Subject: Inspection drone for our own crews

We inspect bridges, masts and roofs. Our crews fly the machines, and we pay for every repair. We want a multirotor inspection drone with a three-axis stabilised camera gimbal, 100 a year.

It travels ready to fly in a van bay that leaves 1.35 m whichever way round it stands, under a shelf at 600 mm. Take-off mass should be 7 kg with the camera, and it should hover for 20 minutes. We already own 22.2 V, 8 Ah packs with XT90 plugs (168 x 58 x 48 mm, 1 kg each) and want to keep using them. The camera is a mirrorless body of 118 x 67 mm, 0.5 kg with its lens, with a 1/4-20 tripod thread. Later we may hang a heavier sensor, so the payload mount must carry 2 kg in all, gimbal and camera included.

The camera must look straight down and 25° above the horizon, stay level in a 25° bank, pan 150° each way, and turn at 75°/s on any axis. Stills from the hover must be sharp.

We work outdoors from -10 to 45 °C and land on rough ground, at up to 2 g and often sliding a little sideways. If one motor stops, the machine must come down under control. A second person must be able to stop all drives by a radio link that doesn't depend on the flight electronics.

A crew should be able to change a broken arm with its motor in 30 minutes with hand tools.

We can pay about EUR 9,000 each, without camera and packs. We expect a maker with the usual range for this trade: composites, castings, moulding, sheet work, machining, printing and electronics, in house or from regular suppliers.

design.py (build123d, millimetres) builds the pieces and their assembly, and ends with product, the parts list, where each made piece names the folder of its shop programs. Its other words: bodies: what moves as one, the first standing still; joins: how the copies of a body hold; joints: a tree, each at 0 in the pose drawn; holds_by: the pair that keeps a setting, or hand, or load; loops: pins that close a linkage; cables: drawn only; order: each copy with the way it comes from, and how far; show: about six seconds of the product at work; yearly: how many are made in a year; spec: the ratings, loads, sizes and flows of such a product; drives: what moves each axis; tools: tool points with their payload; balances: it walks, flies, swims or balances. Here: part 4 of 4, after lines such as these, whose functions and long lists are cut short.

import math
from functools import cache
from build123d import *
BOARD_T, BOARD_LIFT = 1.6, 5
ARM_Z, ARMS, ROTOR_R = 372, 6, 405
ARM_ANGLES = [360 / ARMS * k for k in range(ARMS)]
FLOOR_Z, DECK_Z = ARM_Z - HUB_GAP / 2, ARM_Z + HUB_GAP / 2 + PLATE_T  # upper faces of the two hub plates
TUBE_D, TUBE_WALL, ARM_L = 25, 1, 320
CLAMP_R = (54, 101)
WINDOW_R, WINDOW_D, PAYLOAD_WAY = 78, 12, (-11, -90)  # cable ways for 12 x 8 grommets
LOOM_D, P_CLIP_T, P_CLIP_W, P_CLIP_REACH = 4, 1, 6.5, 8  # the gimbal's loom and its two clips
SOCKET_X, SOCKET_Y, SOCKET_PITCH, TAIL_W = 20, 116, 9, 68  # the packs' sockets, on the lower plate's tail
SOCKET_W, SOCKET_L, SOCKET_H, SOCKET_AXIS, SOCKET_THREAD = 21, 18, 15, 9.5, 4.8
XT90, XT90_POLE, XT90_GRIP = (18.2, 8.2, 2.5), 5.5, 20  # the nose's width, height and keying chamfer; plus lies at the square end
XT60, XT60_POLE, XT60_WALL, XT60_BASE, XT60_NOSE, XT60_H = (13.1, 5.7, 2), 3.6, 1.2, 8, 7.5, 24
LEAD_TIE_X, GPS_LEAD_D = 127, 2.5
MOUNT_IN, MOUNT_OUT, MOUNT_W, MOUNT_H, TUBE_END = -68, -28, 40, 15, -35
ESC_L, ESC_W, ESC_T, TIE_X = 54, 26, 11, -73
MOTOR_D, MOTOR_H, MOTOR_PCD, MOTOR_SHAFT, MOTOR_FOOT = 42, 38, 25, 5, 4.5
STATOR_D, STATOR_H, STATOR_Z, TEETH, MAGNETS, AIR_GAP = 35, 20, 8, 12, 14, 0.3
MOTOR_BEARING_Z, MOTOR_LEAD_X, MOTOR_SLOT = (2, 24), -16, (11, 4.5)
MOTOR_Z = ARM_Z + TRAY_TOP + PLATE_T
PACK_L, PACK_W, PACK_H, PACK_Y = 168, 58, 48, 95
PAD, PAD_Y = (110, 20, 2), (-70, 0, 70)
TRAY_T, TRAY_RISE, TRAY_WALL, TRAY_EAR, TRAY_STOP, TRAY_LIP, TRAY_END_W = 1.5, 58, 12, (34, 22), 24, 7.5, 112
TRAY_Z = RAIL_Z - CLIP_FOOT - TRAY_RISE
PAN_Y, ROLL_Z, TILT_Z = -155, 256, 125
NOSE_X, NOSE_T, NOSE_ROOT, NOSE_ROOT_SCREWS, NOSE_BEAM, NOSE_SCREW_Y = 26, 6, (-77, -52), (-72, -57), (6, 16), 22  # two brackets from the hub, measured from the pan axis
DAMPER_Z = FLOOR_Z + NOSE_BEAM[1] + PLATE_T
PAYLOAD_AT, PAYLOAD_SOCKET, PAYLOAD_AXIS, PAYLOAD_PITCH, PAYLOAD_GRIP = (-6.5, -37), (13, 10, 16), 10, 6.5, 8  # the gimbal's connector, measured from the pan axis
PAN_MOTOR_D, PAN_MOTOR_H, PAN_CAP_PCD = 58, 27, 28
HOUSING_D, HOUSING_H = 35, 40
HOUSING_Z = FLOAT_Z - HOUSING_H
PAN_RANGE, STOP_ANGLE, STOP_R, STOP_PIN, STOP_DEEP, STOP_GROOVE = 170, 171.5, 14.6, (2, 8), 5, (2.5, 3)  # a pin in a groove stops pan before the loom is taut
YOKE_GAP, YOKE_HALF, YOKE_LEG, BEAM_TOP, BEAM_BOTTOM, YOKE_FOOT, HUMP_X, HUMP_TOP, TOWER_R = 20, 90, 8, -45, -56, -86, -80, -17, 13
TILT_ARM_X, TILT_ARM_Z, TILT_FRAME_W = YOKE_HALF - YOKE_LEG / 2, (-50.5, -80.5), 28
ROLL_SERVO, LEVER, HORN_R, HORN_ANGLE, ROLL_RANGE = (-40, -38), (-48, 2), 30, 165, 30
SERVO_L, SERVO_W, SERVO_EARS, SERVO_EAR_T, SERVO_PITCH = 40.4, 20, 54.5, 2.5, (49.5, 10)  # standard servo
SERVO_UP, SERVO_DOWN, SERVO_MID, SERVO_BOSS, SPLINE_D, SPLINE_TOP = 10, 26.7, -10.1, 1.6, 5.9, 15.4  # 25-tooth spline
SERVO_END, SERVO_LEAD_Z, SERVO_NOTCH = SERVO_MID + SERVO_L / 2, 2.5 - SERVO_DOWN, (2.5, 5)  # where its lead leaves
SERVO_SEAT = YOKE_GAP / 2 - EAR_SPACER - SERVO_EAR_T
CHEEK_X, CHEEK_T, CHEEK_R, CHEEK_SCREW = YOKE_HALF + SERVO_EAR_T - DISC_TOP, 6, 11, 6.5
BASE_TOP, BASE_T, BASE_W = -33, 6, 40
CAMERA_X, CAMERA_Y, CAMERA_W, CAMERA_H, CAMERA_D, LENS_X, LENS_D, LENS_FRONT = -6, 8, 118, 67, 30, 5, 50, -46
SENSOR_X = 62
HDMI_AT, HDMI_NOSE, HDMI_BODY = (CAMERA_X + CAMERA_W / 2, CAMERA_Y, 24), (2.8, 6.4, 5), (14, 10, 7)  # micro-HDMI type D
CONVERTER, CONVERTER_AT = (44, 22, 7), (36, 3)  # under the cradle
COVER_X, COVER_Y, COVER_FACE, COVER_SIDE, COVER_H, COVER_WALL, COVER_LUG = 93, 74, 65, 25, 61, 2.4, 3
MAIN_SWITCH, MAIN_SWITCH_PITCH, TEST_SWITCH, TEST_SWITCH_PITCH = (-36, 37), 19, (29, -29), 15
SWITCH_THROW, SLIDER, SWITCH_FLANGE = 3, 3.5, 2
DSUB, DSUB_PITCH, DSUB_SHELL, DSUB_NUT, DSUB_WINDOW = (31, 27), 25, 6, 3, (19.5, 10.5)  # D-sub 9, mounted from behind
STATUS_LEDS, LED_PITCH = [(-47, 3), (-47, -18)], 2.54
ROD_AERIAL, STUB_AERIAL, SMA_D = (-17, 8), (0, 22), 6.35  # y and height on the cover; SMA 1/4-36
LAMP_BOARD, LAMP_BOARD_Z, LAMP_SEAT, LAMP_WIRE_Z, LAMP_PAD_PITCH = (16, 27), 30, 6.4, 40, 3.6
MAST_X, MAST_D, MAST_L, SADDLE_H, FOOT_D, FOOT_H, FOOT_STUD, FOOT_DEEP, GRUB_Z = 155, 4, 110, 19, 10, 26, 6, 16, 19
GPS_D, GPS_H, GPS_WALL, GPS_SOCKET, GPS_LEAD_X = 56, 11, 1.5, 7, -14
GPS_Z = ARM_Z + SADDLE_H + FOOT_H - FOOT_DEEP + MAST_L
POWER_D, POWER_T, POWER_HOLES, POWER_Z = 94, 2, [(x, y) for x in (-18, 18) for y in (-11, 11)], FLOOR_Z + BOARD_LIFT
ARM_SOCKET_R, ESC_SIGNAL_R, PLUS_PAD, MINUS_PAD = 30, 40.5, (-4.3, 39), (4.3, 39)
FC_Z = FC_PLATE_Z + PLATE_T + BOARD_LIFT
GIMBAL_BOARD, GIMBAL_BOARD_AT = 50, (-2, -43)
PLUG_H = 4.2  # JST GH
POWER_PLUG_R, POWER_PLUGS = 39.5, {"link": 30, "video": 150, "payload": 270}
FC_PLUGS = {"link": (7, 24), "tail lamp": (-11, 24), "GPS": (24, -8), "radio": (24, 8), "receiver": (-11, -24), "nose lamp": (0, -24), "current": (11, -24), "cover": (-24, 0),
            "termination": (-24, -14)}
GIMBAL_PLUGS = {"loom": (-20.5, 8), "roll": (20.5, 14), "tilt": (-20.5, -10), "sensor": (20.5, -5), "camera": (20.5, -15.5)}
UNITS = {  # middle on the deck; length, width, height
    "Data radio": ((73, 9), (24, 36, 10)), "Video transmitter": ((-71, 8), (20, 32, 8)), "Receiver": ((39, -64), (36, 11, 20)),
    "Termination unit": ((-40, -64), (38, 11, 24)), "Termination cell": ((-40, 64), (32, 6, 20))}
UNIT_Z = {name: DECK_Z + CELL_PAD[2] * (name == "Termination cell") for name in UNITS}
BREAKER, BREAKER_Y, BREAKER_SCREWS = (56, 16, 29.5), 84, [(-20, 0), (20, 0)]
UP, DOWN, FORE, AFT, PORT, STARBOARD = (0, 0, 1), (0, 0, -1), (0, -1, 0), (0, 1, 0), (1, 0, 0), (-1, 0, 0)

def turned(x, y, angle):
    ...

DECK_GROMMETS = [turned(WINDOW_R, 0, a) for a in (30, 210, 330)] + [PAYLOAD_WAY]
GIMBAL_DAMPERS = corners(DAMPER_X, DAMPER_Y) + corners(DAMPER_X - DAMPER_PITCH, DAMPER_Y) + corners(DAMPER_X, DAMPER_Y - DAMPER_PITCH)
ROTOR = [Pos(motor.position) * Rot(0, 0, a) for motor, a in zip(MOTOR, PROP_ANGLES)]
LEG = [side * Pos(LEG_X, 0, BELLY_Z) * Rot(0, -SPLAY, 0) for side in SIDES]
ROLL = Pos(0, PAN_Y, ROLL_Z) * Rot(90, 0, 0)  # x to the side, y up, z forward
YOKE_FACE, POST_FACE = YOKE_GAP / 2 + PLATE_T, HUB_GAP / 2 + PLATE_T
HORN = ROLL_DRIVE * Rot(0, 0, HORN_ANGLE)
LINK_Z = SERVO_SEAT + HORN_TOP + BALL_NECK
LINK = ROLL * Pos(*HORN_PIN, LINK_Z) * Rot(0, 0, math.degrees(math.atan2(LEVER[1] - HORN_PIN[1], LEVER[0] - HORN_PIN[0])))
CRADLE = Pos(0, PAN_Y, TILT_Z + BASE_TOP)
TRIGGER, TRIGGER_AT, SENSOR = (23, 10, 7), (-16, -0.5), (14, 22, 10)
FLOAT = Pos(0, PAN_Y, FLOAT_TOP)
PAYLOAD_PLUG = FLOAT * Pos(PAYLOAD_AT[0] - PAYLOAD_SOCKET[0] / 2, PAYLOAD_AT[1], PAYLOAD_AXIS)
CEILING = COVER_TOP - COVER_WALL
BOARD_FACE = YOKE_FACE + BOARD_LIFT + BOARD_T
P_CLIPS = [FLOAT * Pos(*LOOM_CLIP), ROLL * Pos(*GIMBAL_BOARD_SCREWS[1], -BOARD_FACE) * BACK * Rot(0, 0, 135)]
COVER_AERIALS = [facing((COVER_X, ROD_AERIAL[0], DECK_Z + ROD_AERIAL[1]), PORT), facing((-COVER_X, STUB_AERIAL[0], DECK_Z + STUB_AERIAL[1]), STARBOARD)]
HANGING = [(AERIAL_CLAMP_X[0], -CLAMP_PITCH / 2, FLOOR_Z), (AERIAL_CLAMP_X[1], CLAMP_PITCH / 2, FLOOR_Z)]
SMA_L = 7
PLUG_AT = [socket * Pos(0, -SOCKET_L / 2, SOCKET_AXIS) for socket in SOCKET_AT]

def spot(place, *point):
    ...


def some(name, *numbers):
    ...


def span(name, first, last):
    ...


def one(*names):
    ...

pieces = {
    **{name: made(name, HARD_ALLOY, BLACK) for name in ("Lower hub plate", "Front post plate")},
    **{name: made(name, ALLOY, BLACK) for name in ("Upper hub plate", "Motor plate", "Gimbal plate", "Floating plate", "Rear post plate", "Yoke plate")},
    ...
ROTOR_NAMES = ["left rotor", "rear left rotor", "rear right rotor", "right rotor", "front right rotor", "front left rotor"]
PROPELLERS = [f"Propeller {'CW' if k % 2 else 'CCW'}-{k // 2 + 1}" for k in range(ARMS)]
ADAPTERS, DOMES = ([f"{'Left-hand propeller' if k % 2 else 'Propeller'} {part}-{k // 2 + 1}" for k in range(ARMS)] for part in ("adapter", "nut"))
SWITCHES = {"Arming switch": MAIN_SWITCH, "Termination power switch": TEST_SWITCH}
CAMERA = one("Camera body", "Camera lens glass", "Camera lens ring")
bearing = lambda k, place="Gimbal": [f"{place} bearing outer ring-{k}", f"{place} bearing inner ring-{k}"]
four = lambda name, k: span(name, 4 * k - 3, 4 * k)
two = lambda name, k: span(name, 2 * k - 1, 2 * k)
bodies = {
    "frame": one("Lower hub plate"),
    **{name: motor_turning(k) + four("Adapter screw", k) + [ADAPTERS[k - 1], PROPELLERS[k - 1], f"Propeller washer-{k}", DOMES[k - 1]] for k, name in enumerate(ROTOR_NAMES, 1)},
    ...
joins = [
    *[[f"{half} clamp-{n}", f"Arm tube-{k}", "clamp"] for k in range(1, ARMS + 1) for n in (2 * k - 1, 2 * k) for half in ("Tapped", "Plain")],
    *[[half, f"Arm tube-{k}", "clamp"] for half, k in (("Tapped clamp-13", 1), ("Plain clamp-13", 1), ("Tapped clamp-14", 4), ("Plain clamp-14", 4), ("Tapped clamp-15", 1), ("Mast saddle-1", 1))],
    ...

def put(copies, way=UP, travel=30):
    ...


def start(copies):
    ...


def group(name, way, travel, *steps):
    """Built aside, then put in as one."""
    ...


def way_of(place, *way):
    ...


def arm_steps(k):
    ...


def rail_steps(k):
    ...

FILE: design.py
def leg_steps(k):
    down, out = way_of(LEG[k - 1], 0, 0, -1), way_of(LEG[k - 1], 1, 0, 0)
    inner, outer = two("Tee half", k)[::-1]
    back = [-v for v in out]
    return [*group(f"leg {k}", down, 50, start(inner), put(f"Skid tube-{k}", out), put(f"Leg tube-{k}", out), put(outer, out), put(two("Tee screw", 2 * k - 1), out), put(two("Tee screw", 2 * k), back),
                   put(f"Front skid tip-{k}", FORE, 40), put(f"Rear skid tip-{k}", AFT, 40)), put(two("Leg screw", k), way_of(LEG[k - 1], 0, -1, 0), 20)]


def lamp_steps(k, end, out, back):
    return [*group(f"lamp {k}", out, 20, start(f"Lamp housing-{k}"), *group(f"lamp board {k}", back, 20, start(f"Lamp board-{k}"), put(span(f"{end} LED", 1, 3), out, 10))),
            put(two("Lamp screw", k), out, 15), put(two("Lamp nut", k), back, 10)]


yoke_steps = group(
    "yoke", FORE, 50, start("Yoke plate-2"), put(span("Yoke spacer", 1, 5) + one("Servo post"), FORE),
    *group("roll pivot", FORE, 30, start("Roll block-1"), put(bearing(2), AFT, 10), put("Roll shaft-1", FORE), put(bearing(1), FORE, 15)),
    put(one("Roll servo case", "Roll servo output"), FORE, 45), put("Servo post-2", UP, 70), put(span("Yoke screw", 9, 17), AFT, 15), put(four("Servo spacer", 1), FORE), put("Yoke plate-1", FORE),
    put(span("Yoke screw", 1, 8) + four("Roll servo screw", 1), FORE), put(span("Board spacer", 9, 11), AFT), put("Gimbal board-1", AFT), put(span("Board screw", 9, 10), AFT),
    put("Loom clip-2", AFT), put("Yoke clip screw-1", AFT),
    *group("tilt drive", DOWN, 50, start("Drive arm-1"), put(one("Tilt servo case", "Tilt servo output"), PORT), put(four("Tilt servo screw", 1), PORT, 40),
           put("Servo disc-1", STARBOARD), put("Horn screw-2", STARBOARD), put("Drive cheek-1", STARBOARD), put(four("Disc screw", 1), STARBOARD),
           put("Cradle base-1", STARBOARD), put(two("Cheek screw", 1), PORT),
           *group("idler cheek", STARBOARD, 20, start("Idler cheek-1"), put("Tilt pin-1", STARBOARD, 15), put("Cable bush-1", STARBOARD, 25)),
           put(two("Cheek screw", 2), STARBOARD), *group("idler arm", STARBOARD, 30, start("Idler arm-1"), put(bearing(1, "Tilt"), PORT, 10)),
           put("Cradle sensor-1", UP, 10), put("Video converter-1", DOWN)),
    put(span("Tilt arm screw", 1, 4), FORE), put(span("Tilt arm screw", 5, 8), AFT), put("Roll collar-1", FORE), put("Roll collar-2", AFT))

gimbal_steps = [
    start("Pan housing-1"), put(bearing(1, "Pan"), DOWN, 15), put(bearing(2, "Pan"), UP, 15),
    *group("floating plate", UP, 10, start("Floating plate-1"), put(one("Payload socket", "Loom clip")), put(two("Payload socket screw", 1), DOWN), put("Loom clip screw-1"), put("Loom clip nut-1", DOWN)),
    put("Pan motor stator-1"), put(four("Housing screw", 1)), put(span("Gimbal damper", 1, len(GIMBAL_DAMPERS)), DOWN, 15),
    *group("gimbal plate", DOWN, 40, start("Gimbal plate-1"), put(four("Clinch nut", 3), UP, 10)),
    *group("spindle", DOWN, 60, start("Post adapter-1"), put("Pan stop pin-1", UP, 10), put("Gimbal post-1", DOWN, 45), put("Cross pin-1", PORT, 40)),
    put("Pan motor rotor-1", UP, 40), put(four("Post adapter screw", 1), UP, 40), put(two("Pan motor screw", 1)),
    *group("rear post plate", AFT, 30, start("Rear post plate-1"), put(some("Tapped clamp", 16, 17), FORE), put(span("Post plate screw", 1, 5), AFT)),
    put(some("Plain clamp", 15, 16), FORE), put(two("Post screw", 1), FORE), *yoke_steps, put("Roll shaft screw-2", AFT),
    *group("front post plate", FORE, 30, start("Front post plate-1"), put("Lever screw-1", AFT), put("Lever spacer-1", FORE)),
    put(two("Post clamp screw", 1) + one("Roll shaft screw"), FORE), put("Servo arm-1", FORE), put("Horn screw-1", FORE),
    *group("pushrod", FORE, 20, start("Pushrod-1"), *[put(copies, way, 10) for k, way in ((1, way_of(LINK, -1, 0, 0)), (2, way_of(LINK, 1, 0, 0))) for copies in (f"Pushrod nut-{k}", [f"Link eye-{k}", f"Link ball-{k}"])]),
    put(one("Link screw", "Lever nut"), FORE)]

order = [
    start("Lower hub plate-1"), put(span("Tapped clamp", 1, 12) + span("Hub standoff", 1, 6) + two("Nose bracket", 1)), put(span("Belly screw", 1, 40), DOWN),
    put(two("Leg bracket", 1), DOWN), put(span("Bracket screw", 1, 8)), put(four("Board screw", 1), DOWN), put(four("Board spacer", 1)),
    # Board, switch and battery sockets are wired together on the bench, and all lie on the lower plate.
    *group("power board", UP, 30, start("Power board-1"), put(span("Arm socket", 1, ARMS), UP, 10)), put(one("Termination switch") + two("Battery socket", 1)),
    put(four("Board nut", 1)), put(two("Termination switch screw", 1) + four("Socket screw", 1), DOWN),
    *rail_steps(1), *rail_steps(2),
    *[step for k in range(1, ARMS + 1) for step in arm_steps(k)], put(span("Plain clamp", 1, 12)),
    *group("deck", UP, 30, start("Upper hub plate-1"), put(four("Cable grommet", 1), UP, 10), put(four("Controller damper", 1), UP, 15)),
    put(span("Clamp screw", 1, 24) + span("Deck screw", 1, 6)), put(span("Arm plug", 1, ARMS)),
    *leg_steps(1), *leg_steps(2),
    *group("flight controller", UP, 20, start("Controller plate-1"), put(four("Board screw", 2), DOWN), put(four("Board spacer", 2)), put("Flight controller board-1"), put(four("Board nut", 2))),
    put("Cell pad-1"), put(one(*UNITS)),
    put(span("Tapped clamp", 13, 15), DOWN), put(some("Plain clamp", 13, 14) + one("Mast saddle")), put(span("Arm clamp screw", 1, 6)), put(one("Termination aerial", "Control aerial"), DOWN, 10), put("Mast foot-1"),
    *group("GPS", UP, 30, start("GPS base-1"), put("GPS module-1"), put("GPS lid-1"), put("GPS mast-1", DOWN)), put("Mast grub screw-1", AFT, 10), {"put": two("Lead tie", 1), "in_place": "tied"},
    *group("cover", UP, 70, start("Cover-1"), put(one("Arming switch", "Arming switch slider"), DOWN, 70), put(one("Termination power switch", "Termination power switch slider"), DOWN, 70),
           put(one("Service socket") + two("Status LED", 1), DOWN, 70), put(four("Panel screw", 1) + two("Service socket screw", 1)), *lamp_steps(1, "Nose", FORE, AFT), *lamp_steps(2, "Tail", AFT, FORE),
           put("Data aerial-1", PORT, 10), put("Aerial nut-1", STARBOARD, 10), put("Video aerial-1", STARBOARD, 10), put("Aerial nut-2", PORT, 10)),
    put(four("Cover screw", 1), UP, 70),
    {"group": "gimbal", "steps": gimbal_steps}, {"put": ["@gimbal"], "path": [[0, 0, 4], [0, -110, 0]]},  # in from the front between the nose brackets, and down on them
    put(four("Gimbal plate screw", 1), DOWN), put("Payload plug-1", STARBOARD, 15),
    put(CAMERA, FORE, 60), put("Camera screw-1", DOWN, 20), put("Shutter trigger-1", UP, 10), {"put": one("Video plug"), "path": [[6, 0, 0], [0, 40, 0]]},
    *group("tray", DOWN, 70, start("Battery tray-1"), put(span("Battery pad", 1, 3), UP, 10), put("Battery pad-4", AFT, 10)), put(four("Tray screw", 1), DOWN),

    *[{"put": [pack], "path": [[0, 0, TRAY_LIP - PAD[2] + 0.5], [0, PACK_L + 10, 0]]} for pack in two("Battery pack", 1)], {"put": two("Battery strap", 1), "in_place": "tied"},
    put(PROPELLERS), put(span("Propeller washer", 1, ARMS)), put(DOMES), put(two("Battery plug", 1), AFT),
]


def run(*bends, d, place=Location(), body="frame"):
    """Stations of a cable along straight runs, with a bend of over three diameters' radius at each corner."""
    points = [Vector(spot(place, *p)) for p in bends]
    runs = [b - a for a, b in zip(points, points[1:])]
    ways = [r.normalized() for r in runs]
    backs = [0, *(max(d, 3.05 * d * math.tan(math.radians(a.get_angle(b)) / 2)) for a, b in zip(ways, ways[1:])), 0]
    stations = []
    for k, (length, way) in enumerate(zip((r.length for r in runs), ways)):
        ends = [backs[k], length - backs[k + 1]]
        if ends[1] - ends[0] < 1.5:
            ends = [0 if k == 0 else length if k == len(runs) - 1 else sum(ends) / 2]
        stations += [[body, [round(v, 2) for v in points[k] + way * s], [round(v, 4) for v in way]] for s in ends]
    return stations


def cable(d, colour, *bends, **where):
    return {"d": d, "finish": f"{colour} rubber", "through": run(*bends, d=d, **where)}


def cores(d, colours, step, *bends, **where):
    """Wires side by side, one step apart."""
    return [cable(d, colour, *[tuple(Vector(p) + Vector(step) * (k - (len(colours) - 1) / 2)) for p in bends], **where) for k, colour in enumerate(colours)]


def arch(d, colour, a, b, height):
    return cable(d, colour, a, (*a[:2], height), (*b[:2], height), b)


def service_loop(d, colour, a, b, height, *aside):
    """A lead to the cover, long enough to lift this 70 mm and pull the plugs."""
    return cable(d, colour, a, *[(*p[:2], height) for p in (a, *aside, b)], b)


def unit_top(name, x=0, y=0):
    (at_x, at_y), size = UNITS[name]
    return at_x + x, at_y + y, UNIT_Z[name] + size[2]


def fc(name, y=0):
    return FC_PLUGS[name][0], FC_PLUGS[name][1] + y, FC_Z + BOARD_T + PLUG_H


def power(name, z=POWER_Z + POWER_T + PLUG_H):
    return *turned(POWER_PLUG_R, 0, POWER_PLUGS[name]), z


def gimbal_plug(name, y=0, out=0):
    return GIMBAL_BOARD_AT[0] - GIMBAL_PLUGS[name][0], GIMBAL_BOARD_AT[1] + GIMBAL_PLUGS[name][1] + y, -BOARD_FACE - PLUG_H - out


def cradle_lead(name, k, *bends):
    """From the gimbal board along the yoke, in a loop to the hollow pin, and on behind the camera."""
    d, up, beam = 2.2, 1.2 - 2.4 * k, TILT_ARM_Z[0] - 2 * k - 1
    axis, rear, level = TILT_Z - ROLL_Z + up, -YOKE_FACE - 3.2 - 2.3 * k, up - BASE_TOP
    outside = run(gimbal_plug(name), gimbal_plug(name, 0, 8), (-42, beam, rear - 14), (-58, beam, rear), (-TILT_ARM_X, beam, rear), (-TILT_ARM_X, YOKE_FOOT - 8, rear),
                  (-YOKE_HALF - 9, YOKE_FOOT - 24, -5), (-YOKE_HALF - 9, axis, 0), (-YOKE_HALF + 1, axis, 0), d=d, place=ROLL, body="yoke")
    inside = run((-CHEEK_X - 2, 0, level), (GAP_X, 0, level), (GAP_X, BEHIND, level), (bends[0][0] - 25, BEHIND, level), *bends, d=d, place=CRADLE, body="cradle")
    return {"d": d, "finish": "black rubber", "through": outside + inside}


def aerial_lead(colour, top, s, grommet, *bends):
    """Down through the deck, out of the hub, and along the top of a side arm under its tie."""
    tube = (-2.2, ARM_Z + TUBE_D / 2 + 0.45)
    return cable(1.2, colour, top, (*top[:2], 421), (*grommet, 421), (*grommet, 376), (s * 104, -27, 376), (s * 111, -15, 386), (s * (LEAD_TIE_X - 10), *tube), (s * (LEAD_TIE_X + 7), *tube), *bends)


PAD_Z, POLE_Z, PACK_END = POWER_Z + POWER_T, FLOOR_Z + SOCKET_AXIS, PACK_Y + PACK_L / 2
BREAKER_FRONT, BREAKER_BACK = (BREAKER_Y + s * BREAKER[1] / 2 for s in (-1, 1))
ESC_END, ESC_Z, ARCH_R, ARCH_Z = ROTOR_R + TUBE_END, ARM_Z - MOUNT_H - ESC_T / 2, ARM_SOCKET_R + 17.2, PAD_Z + XT60_H + 8.6
GAP_X, BEHIND, UNDER = (CAMERA_X - CAMERA_W / 2 + CHEEK_T - CHEEK_X) / 2, CAMERA_Y + CAMERA_D / 2 + 6, -BASE_T - CONVERTER[2] / 2
CONVERTER_BACK, GPS_LEAD_Z = CONVERTER_AT[1] + CONVERTER[1] / 2, ARM_Z + (TUBE_D + GPS_LEAD_D) / 2 + 0.05
POLES = ((1, "red"), (-1, "black"))  # along the x of every XT socket, and the same way round on both packs
PAYLOAD_IN, PAYLOAD_OUT = spot(PAYLOAD_PLUG, -PAYLOAD_GRIP, 0, 0), spot(PAYLOAD_PLUG, PAYLOAD_SOCKET[0], 0, 0)
SERVO_LEAD = ("black", "red", "black")
LOOM_GRIPS = [place * Pos(P_CLIP_REACH, 0, LOOM_D / 2 + P_CLIP_T) for place in (P_CLIPS[0], ROLL.inverse() * P_CLIPS[1])]
HUB_GRIP, YOKE_IN, YOKE_OUT = spot(LOOM_GRIPS[0], 0, 0, 0), spot(LOOM_GRIPS[1], 0, 4, 0), spot(LOOM_GRIPS[1], 0, -16, 0)
ROLL_LEAD = (ROLL_SERVO[0] + SERVO_END + 1.5, ROLL_SERVO[1], SERVO_SEAT + SERVO_LEAD_Z)
TILT_LEAD = (YOKE_HALF + SERVO_EAR_T - SERVO_LEAD_Z, TILT_Z - ROLL_Z - SERVO_END - 1.5, 0)

# Supply rails
#   22.2 V (25.2 full), 42 A in hover, 155 A peak (six motors at 25 A, and the rails): each pack -> its own XT90 (78 A peak) -> its own ideal diode and 160 A electronic fuse in the
#     termination switch -> 8 AWG -> power board. No pack can feed the other or an open socket, and the speed controllers freewheel, so nothing flows back.
#   22.2 V behind a 2 A fuse: pan motor.     12 V, 4 A, from the power board: gimbal board, video converter, video transmitter.
#   5 V, 4 A, from the power board: flight controller; from it, each behind its own resettable fuse, receiver, data radio, GPS, current sensor, lamps and termination unit.
#   6 V, 4 A, from the gimbal board: both servos.
#   3.7 V from its own cell, which the termination unit charges from 5 V while the cell's thermistor, on the yellow lead, reads 0 to 45 C.
#     The termination switch closes softly when a pack is plugged in; the unit, armed by its switch on the cover, trips it to stop every drive,
#     and it stays open until the packs are pulled. A flat cell trips nothing.
#     The unit's status lead tells the flight controller that cell and radio link are sound, without which the aircraft does not arm.
# Radio bands: termination 433 MHz, received only, on the arm away from the whip; telemetry 868 MHz; control 2.4 GHz; video 5.8 GHz. No harmonic of a transmitter lies in a received band.
# Drives and sensors
#   Six rotor motors: three phase leads each from a 40 A speed controller; two 16 AWG wires with an XT60 plug and a signal lead through the arm from the power board; commands over the link cable.
#   Gimbal: one payload lead and plug from the power board; from its socket the pan lead, and the loom to the gimbal board (12 V, commands, pan command and angle, video).
#   Pan motor: its own driver and encoder.     Roll and tilt servos: their own potentiometers; one lead each from the gimbal board.
#   Cradle sensor and video converter: one lead each through the hollow tilt pin; from the converter an HDMI ribbon to the camera and a lead to the shutter trigger.
# Plugs on one board that are alike have one pin-out: the sensor's is a Molex Pico-Clasp beside the converter's JST GH, and the payload lead's has 13 ways to the link cable's 12.
# A cable of several cores is drawn as its jacket, and small plugs are left off
cables = [
    *[lead for a in ARM_ANGLES for place in [Rot(0, 0, a)] for lead in (
        *[cable(2.8, colour, (ARM_SOCKET_R, y, PAD_Z + XT60_H), (ARM_SOCKET_R, y, ARCH_Z), (ARCH_R, y, ARCH_Z), (ARCH_R, y, ARM_Z + 1), (CLAMP_R[1], y, ARM_Z + 1), (ESC_END - 30, s * 5, ARM_Z - 3),
                (ESC_END + 10, s * 5, ARM_Z - 3), (ESC_END + 10, s * 7, ESC_Z - 1), (ESC_END, s * 7, ESC_Z - 1), place=place) for s, colour in POLES for y in [s * XT60_POLE]],
        cable(1.8, "white", (ESC_SIGNAL_R, 0, PAD_Z + PLUG_H), (ESC_SIGNAL_R, 0, ARM_Z + 4), (CLAMP_R[1], 0, ARM_Z + 4), (ESC_END - 30, 0, ARM_Z - 3), (ESC_END + 8, 0, ARM_Z - 3),
              (ESC_END + 8, 0, ESC_Z + 2.5), (ESC_END, 0, ESC_Z + 2.5), place=place),
        *[cable(2.4, colour, (ESC_END, y, ESC_Z - 1.5), (ROTOR_R + MOTOR_LEAD_X, y, ESC_Z - 1.5), (ROTOR_R + MOTOR_LEAD_X, y, MOTOR_Z + STATOR_Z - 2.5), place=place)
          for y, colour in ((-3, "red"), (0, "black"), (3, "black"))])],
    *[lead for side, plug_at in zip((-1, 1), PLUG_AT) for s, colour in POLES for x, y, _ in [spot(plug_at, s * XT90_POLE, -XT90_GRIP, 0)] for pack_x in [side * PACK_W / 2 - s * XT90_POLE] for lead in (
        cable(4.8, colour, (pack_x, PACK_END, TRAY_Z + 36), (pack_x, PACK_END + 20, TRAY_Z + 36), (x, PACK_END + 20, POLE_Z), (x, y, POLE_Z)),
        cable(4.8, colour, (x, SOCKET_Y - SOCKET_L / 2, POLE_Z), (x, BREAKER_BACK, POLE_Z)))],
    *[cable(6.2, colour, (x, BREAKER_FRONT, PAD_Z + 19), (x, y, PAD_Z + 19), (x, y, PAD_Z)) for (x, y), colour in ((PLUS_PAD, "red"), (MINUS_PAD, "black"))],
    arch(3.5, "grey", fc("link"), power("link"), 428),
    arch(2.2, "grey", fc("radio"), unit_top("Data radio", -4, 8), 426),
    *cores(1.1, SERVO_LEAD, (1.25, 0, 0), fc("receiver"), (*fc("receiver")[:2], 422), (*unit_top("Receiver", -8)[:2], 422), unit_top("Receiver", -8)),
    arch(2, "yellow", power("video"), unit_top("Video transmitter", 4, 8), 412),
    *[arch(1.2, colour, unit_top("Termination cell", x), unit_top("Termination unit", x), 421) for x, colour in ((-2, "red"), (-4, "black"), (-6, "yellow"))],
    arch(1.8, "red", fc("termination"), unit_top("Termination unit", 8), 423),
    service_loop(1.6, "red", unit_top("Termination unit", 2), (*TEST_SWITCH, CEILING - 9), 428, (20, -56), (66, -46), (72, -10)),
    service_loop(1.6, "grey", fc("cover", 5), (*MAIN_SWITCH, CEILING - 9), 428, (-74, 16), (-64, 50)),
    service_loop(2.2, "grey", fc("cover", 1), (*DSUB, CEILING - 8), 432, (-12, 56), (40, 58)),
    *[service_loop(1, colour, fc("cover", -1.25 * n - 1), (x + s * LED_PITCH / 2, y, CEILING - 5), 431 + 1.5 * n, (-34, -52 - 2 * n), (-66 - n, -42 - 2 * n))
      for k, (x, y) in enumerate(STATUS_LEDS) for s, colour in POLES for n in [2 * k + (s < 0)]],
    *[wire for s, name in ((-1, "nose lamp"), (1, "tail lamp")) for wire in cores(
        1.1, ("red", "black"), (LAMP_PAD_PITCH, 0, 0), fc(name), (*fc(name)[:2], 420), (-24 * s, s * 14, 420), (-44 * s, s * 36, DECK_Z + LAMP_WIRE_Z - 5), (0, s * 54, DECK_Z + LAMP_WIRE_Z),
        (0, s * (COVER_Y + LAMP_SEAT - BOARD_T), DECK_Z + LAMP_WIRE_Z))],
    *[cable(1.6, "grey", top, (*top[:2], 425), (s * 12, 45, 425), (s * 12, 45, 369), (s * 2.5, 53, 369), (s * 2.5, BREAKER_FRONT, 369)) for top, s in ((unit_top("Termination unit", 14), -1), (fc("current"), 1))],
    cable(1.8, "black", unit_top("Data radio", 3, -12), (76, -3, 436), (62, ROD_AERIAL[0], 436), (62, ROD_AERIAL[0], DECK_Z + ROD_AERIAL[1]), spot(COVER_AERIALS[0], 0, 0, -SMA_L)),
    cable(1.8, "black", unit_top("Video transmitter", 0, -12), (-71, -4, 438), (-56, -22, 438), (-56, -22, DECK_Z + STUB_AERIAL[1]), (-72, STUB_AERIAL[0], DECK_Z + STUB_AERIAL[1]), spot(COVER_AERIALS[1], 0, 0, -SMA_L)),
    cable(GPS_LEAD_D, "black", fc("GPS"), (*fc("GPS")[:2], 434), (*DECK_GROMMETS[0], 434), (*DECK_GROMMETS[0], 376), (104, 27, 376), (111, 15, 386.5), (LEAD_TIE_X - 10, 0, GPS_LEAD_Z),
          (MAST_X + GPS_LEAD_X, 0, GPS_LEAD_Z), (MAST_X + GPS_LEAD_X, 0, 410), (132.5, 0, 443), (133, 0, 465), (MAST_X + GPS_LEAD_X, 0, 500), (MAST_X + GPS_LEAD_X, 0, GPS_Z + GPS_WALL)),
    aerial_lead("grey", unit_top("Receiver", 13), 1, DECK_GROMMETS[2], (143, -16, 384), (148, -16, 353), (HANGING[0][0] - 4.5, -16, 353)),
    aerial_lead("black", unit_top("Termination unit", -15), -1, DECK_GROMMETS[1], (-150, 16, 392), (-150, 16, 352), (HANGING[1][0] + 4.5, 16, 352)),
    cable(4.5, "black", (0, -POWER_PLUG_R - 3, PAD_Z + 2.4), (0, -58, PAD_Z + 2.4), (*PAYLOAD_WAY, PAD_Z + 2.4), (*PAYLOAD_WAY, 412), (-42, -135, PAYLOAD_IN[2]), (-42, *PAYLOAD_IN[1:]), PAYLOAD_IN),
    cable(2.5, "black", (PAYLOAD_AT[0] + PAYLOAD_SOCKET[0] / 2, PAYLOAD_AT[1] + 3, 5), (14, PAYLOAD_AT[1] + 3, 3), (14, -math.sqrt(PAN_MOTOR_D ** 2 / 4 - 14 ** 2), 3), place=FLOAT),
    {"d": LOOM_D, "finish": "black rubber", "through":  # between its two clips the loom hangs aft in a loop, long enough for all of pan and roll
     run(PAYLOAD_OUT, (HUB_GRIP[0], PAYLOAD_OUT[1], HUB_GRIP[2] + 4), (HUB_GRIP[0], HUB_GRIP[1] - 10, HUB_GRIP[2]), (HUB_GRIP[0], HUB_GRIP[1] + 16, HUB_GRIP[2]), (HUB_GRIP[0] + 3, HUB_GRIP[1] + 17, 374), d=LOOM_D)
     + [["frame", [72, -118, 328], [0.3, 0.55, -0.8]], ["yoke", [66, -92, 256], [-0.45, -0.1, -0.9]], ["yoke", [38, -112, 218], [-0.6, -0.8, 0]]]
     + run(YOKE_IN, YOKE_OUT, (*YOKE_OUT[:2], -48), (*gimbal_plug("loom")[:2], -48), gimbal_plug("loom"), d=LOOM_D, place=ROLL, body="yoke")},
    *cores(1.1, SERVO_LEAD, (0, 1.25, 0), gimbal_plug("roll"), gimbal_plug("roll", 0, 8), (-24, ROLL_LEAD[1], -30.8), (-24, *ROLL_LEAD[1:]), ROLL_LEAD, place=ROLL, body="yoke"),
    *cores(1.1, SERVO_LEAD, (1.25, 1.25, 0), gimbal_plug("tilt"), gimbal_plug("tilt", 0, 5), (30, TILT_ARM_Z[0], -27.8), (36, TILT_ARM_Z[0], -15), (TILT_ARM_X, TILT_ARM_Z[0], -15), (TILT_ARM_X, YOKE_FOOT, -15),
           (TILT_LEAD[0], YOKE_FOOT - 33, -14), (TILT_LEAD[0], TILT_LEAD[1] - 5, -14), (TILT_LEAD[0], TILT_LEAD[1] - 5, 0), TILT_LEAD, place=ROLL, body="yoke"),
    cradle_lead("sensor", 0, (SENSOR_X, BEHIND, 5), (SENSOR_X, SENSOR[1] / 2, 5)),
    cradle_lead("camera", 1, (CONVERTER_AT[0], BEHIND, UNDER), (CONVERTER_AT[0], CONVERTER_BACK, UNDER)),
    cable(1.5, "red", (CONVERTER_AT[0] - 17, CONVERTER_BACK, UNDER), (CONVERTER_AT[0] - 17, BEHIND + 2.5, UNDER), (TRIGGER_AT[0], BEHIND + 2.5, CAMERA_H + 4), (TRIGGER_AT[0], TRIGGER_AT[1] + TRIGGER[1] / 2, CAMERA_H + 4),
          place=CRADLE, body="cradle"),
    cable(1, "black", (HDMI_AT[0] + 4, HDMI_AT[1] + HDMI_BODY[0] / 2, HDMI_AT[2]), (HDMI_AT[0] + 4, BEHIND - 4, HDMI_AT[2]), (CONVERTER_AT[0] + 14, BEHIND - 4, UNDER), (CONVERTER_AT[0] + 14, CONVERTER_BACK, UNDER),
          place=CRADLE, body="cradle"),
]

ROTOR_SPEED = 6500 * 6  # degrees a second; the speed controllers are set to this limit

product = {
    "name": "Inspection hexacopter drone with camera gimbal",
    "yearly": 100,
    "pieces": pieces,
    "bodies": bodies,
    "joins": joins,
    "joints": [
        *[{"name": name, "type": "hinge", "on": "frame", "moves": name, "at": spot(ROTOR[k], 0, 0, MOTOR_H / 2), "axis": DOWN if k % 2 else UP} for k, name in enumerate(ROTOR_NAMES)],
        # Pan meets its stop pin at 172 degrees, and roll its lugs at 32, short of the pushrod's dead centre; in no pose does the gimbal reach a leg.
        {"name": "pan", "type": "hinge", "on": "frame", "moves": "post", "at": [0, PAN_Y, HOUSING_Z + HOUSING_H / 2], "axis": UP, "range": [-PAN_RANGE, PAN_RANGE]},
        {"name": "roll", "type": "hinge", "on": "post", "moves": "yoke", "at": [0, PAN_Y, ROLL_Z], "axis": FORE, "range": [-ROLL_RANGE, ROLL_RANGE]},
        {"name": "tilt", "type": "hinge", "on": "yoke", "moves": "cradle", "at": [0, PAN_Y, TILT_Z], "axis": PORT, "range": [-50, 115]},
        {"name": "servo arm", "type": "hinge", "on": "yoke", "moves": "servo arm", "at": spot(HORN, 0, 0, SPLINE_TOP), "axis": FORE},
        {"name": "pushrod", "type": "hinge", "on": "servo arm", "moves": "pushrod", "at": spot(LINK, 0, 0, 0), "axis": FORE},
        *[{"name": name.lower(), "type": "slide", "on": "frame", "moves": name.lower(), "at": [*at, CEILING], "axis": PORT, "range": [-SWITCH_THROW, 0], "holds_by": one(name + " slider", name)}
          for name, at in SWITCHES.items()],
    ],
    "loops": [{"between": ["pushrod", "post"], "at": spot(ROLL, *LEVER, LINK_Z), "axis": FORE}],
    "drives": [
        *[{"joint": name, "by": [f"Motor stator-{k}", f"Motor magnets-{k}"], "rated": 0.42, "peak": 0.6, "speed": ROTOR_SPEED} for k, name in enumerate(ROTOR_NAMES, 1)],
        {"joint": "pan", "by": one("Pan motor stator", "Pan motor rotor"), "rated": 0.32, "peak": 0.55, "speed": 90},  # 10 W in the winding, and 30 W at the peak
        {"joint": "roll", "by": one("Roll servo case", "Roll servo output"), "rated": 0.92, "peak": 2.8, "speed": 120},  # the servo through the linkage's least ratio, 1.42
        {"joint": "tilt", "by": one("Tilt servo case", "Tilt servo output"), "rated": 0.65, "peak": 2, "speed": 120},
    ],
    "tools": [{"on": "Gimbal plate-1", "at": [NOSE_X, PAN_Y, DAMPER_Z], "payload_kg": 2}, {"on": "Cradle base-1", "at": [0, PAN_Y, TILT_Z + BASE_TOP], "payload_kg": 0.5}],
    "balances": True,
    "cables": cables,
    "order": order,
    "show": [
        {"move": {**{name: 720 for name in ROTOR_NAMES}, "tilt": 30}, "seconds": 1.5, "steady": True},
        {"move": {**{name: 2160 for name in ROTOR_NAMES}, "pan": 90, "roll": 20, "tilt": 90}, "seconds": 1.5, "steady": True},
        {"move": {**{name: 3600 for name in ROTOR_NAMES}, "pan": -90, "roll": -20, "tilt": 45}, "seconds": 1.5, "steady": True},
        {"move": {**{name: 5040 for name in ROTOR_NAMES}, "pan": 0, "roll": 0, "tilt": 0}, "seconds": 1.5, "steady": True},
    ],
    "spec": {"grams": 7000, "volts": 22.2, "watts": 940, "run_hours": 0.33, "celsius": [-10, 45], "use": "outdoor",
             "loads": [{"on": "Motor base-1", "newtons": 26, "way": UP}, {"on": "Floating plate-1", "newtons": 40, "way": DOWN},  # full thrust; the payload at 2 g
                       {"on": "Tee half-1", "newtons": 84, "way": [0.45, 0, 0.89]}]},  # one leg in a landing at 2 g, with its skid dragging
}
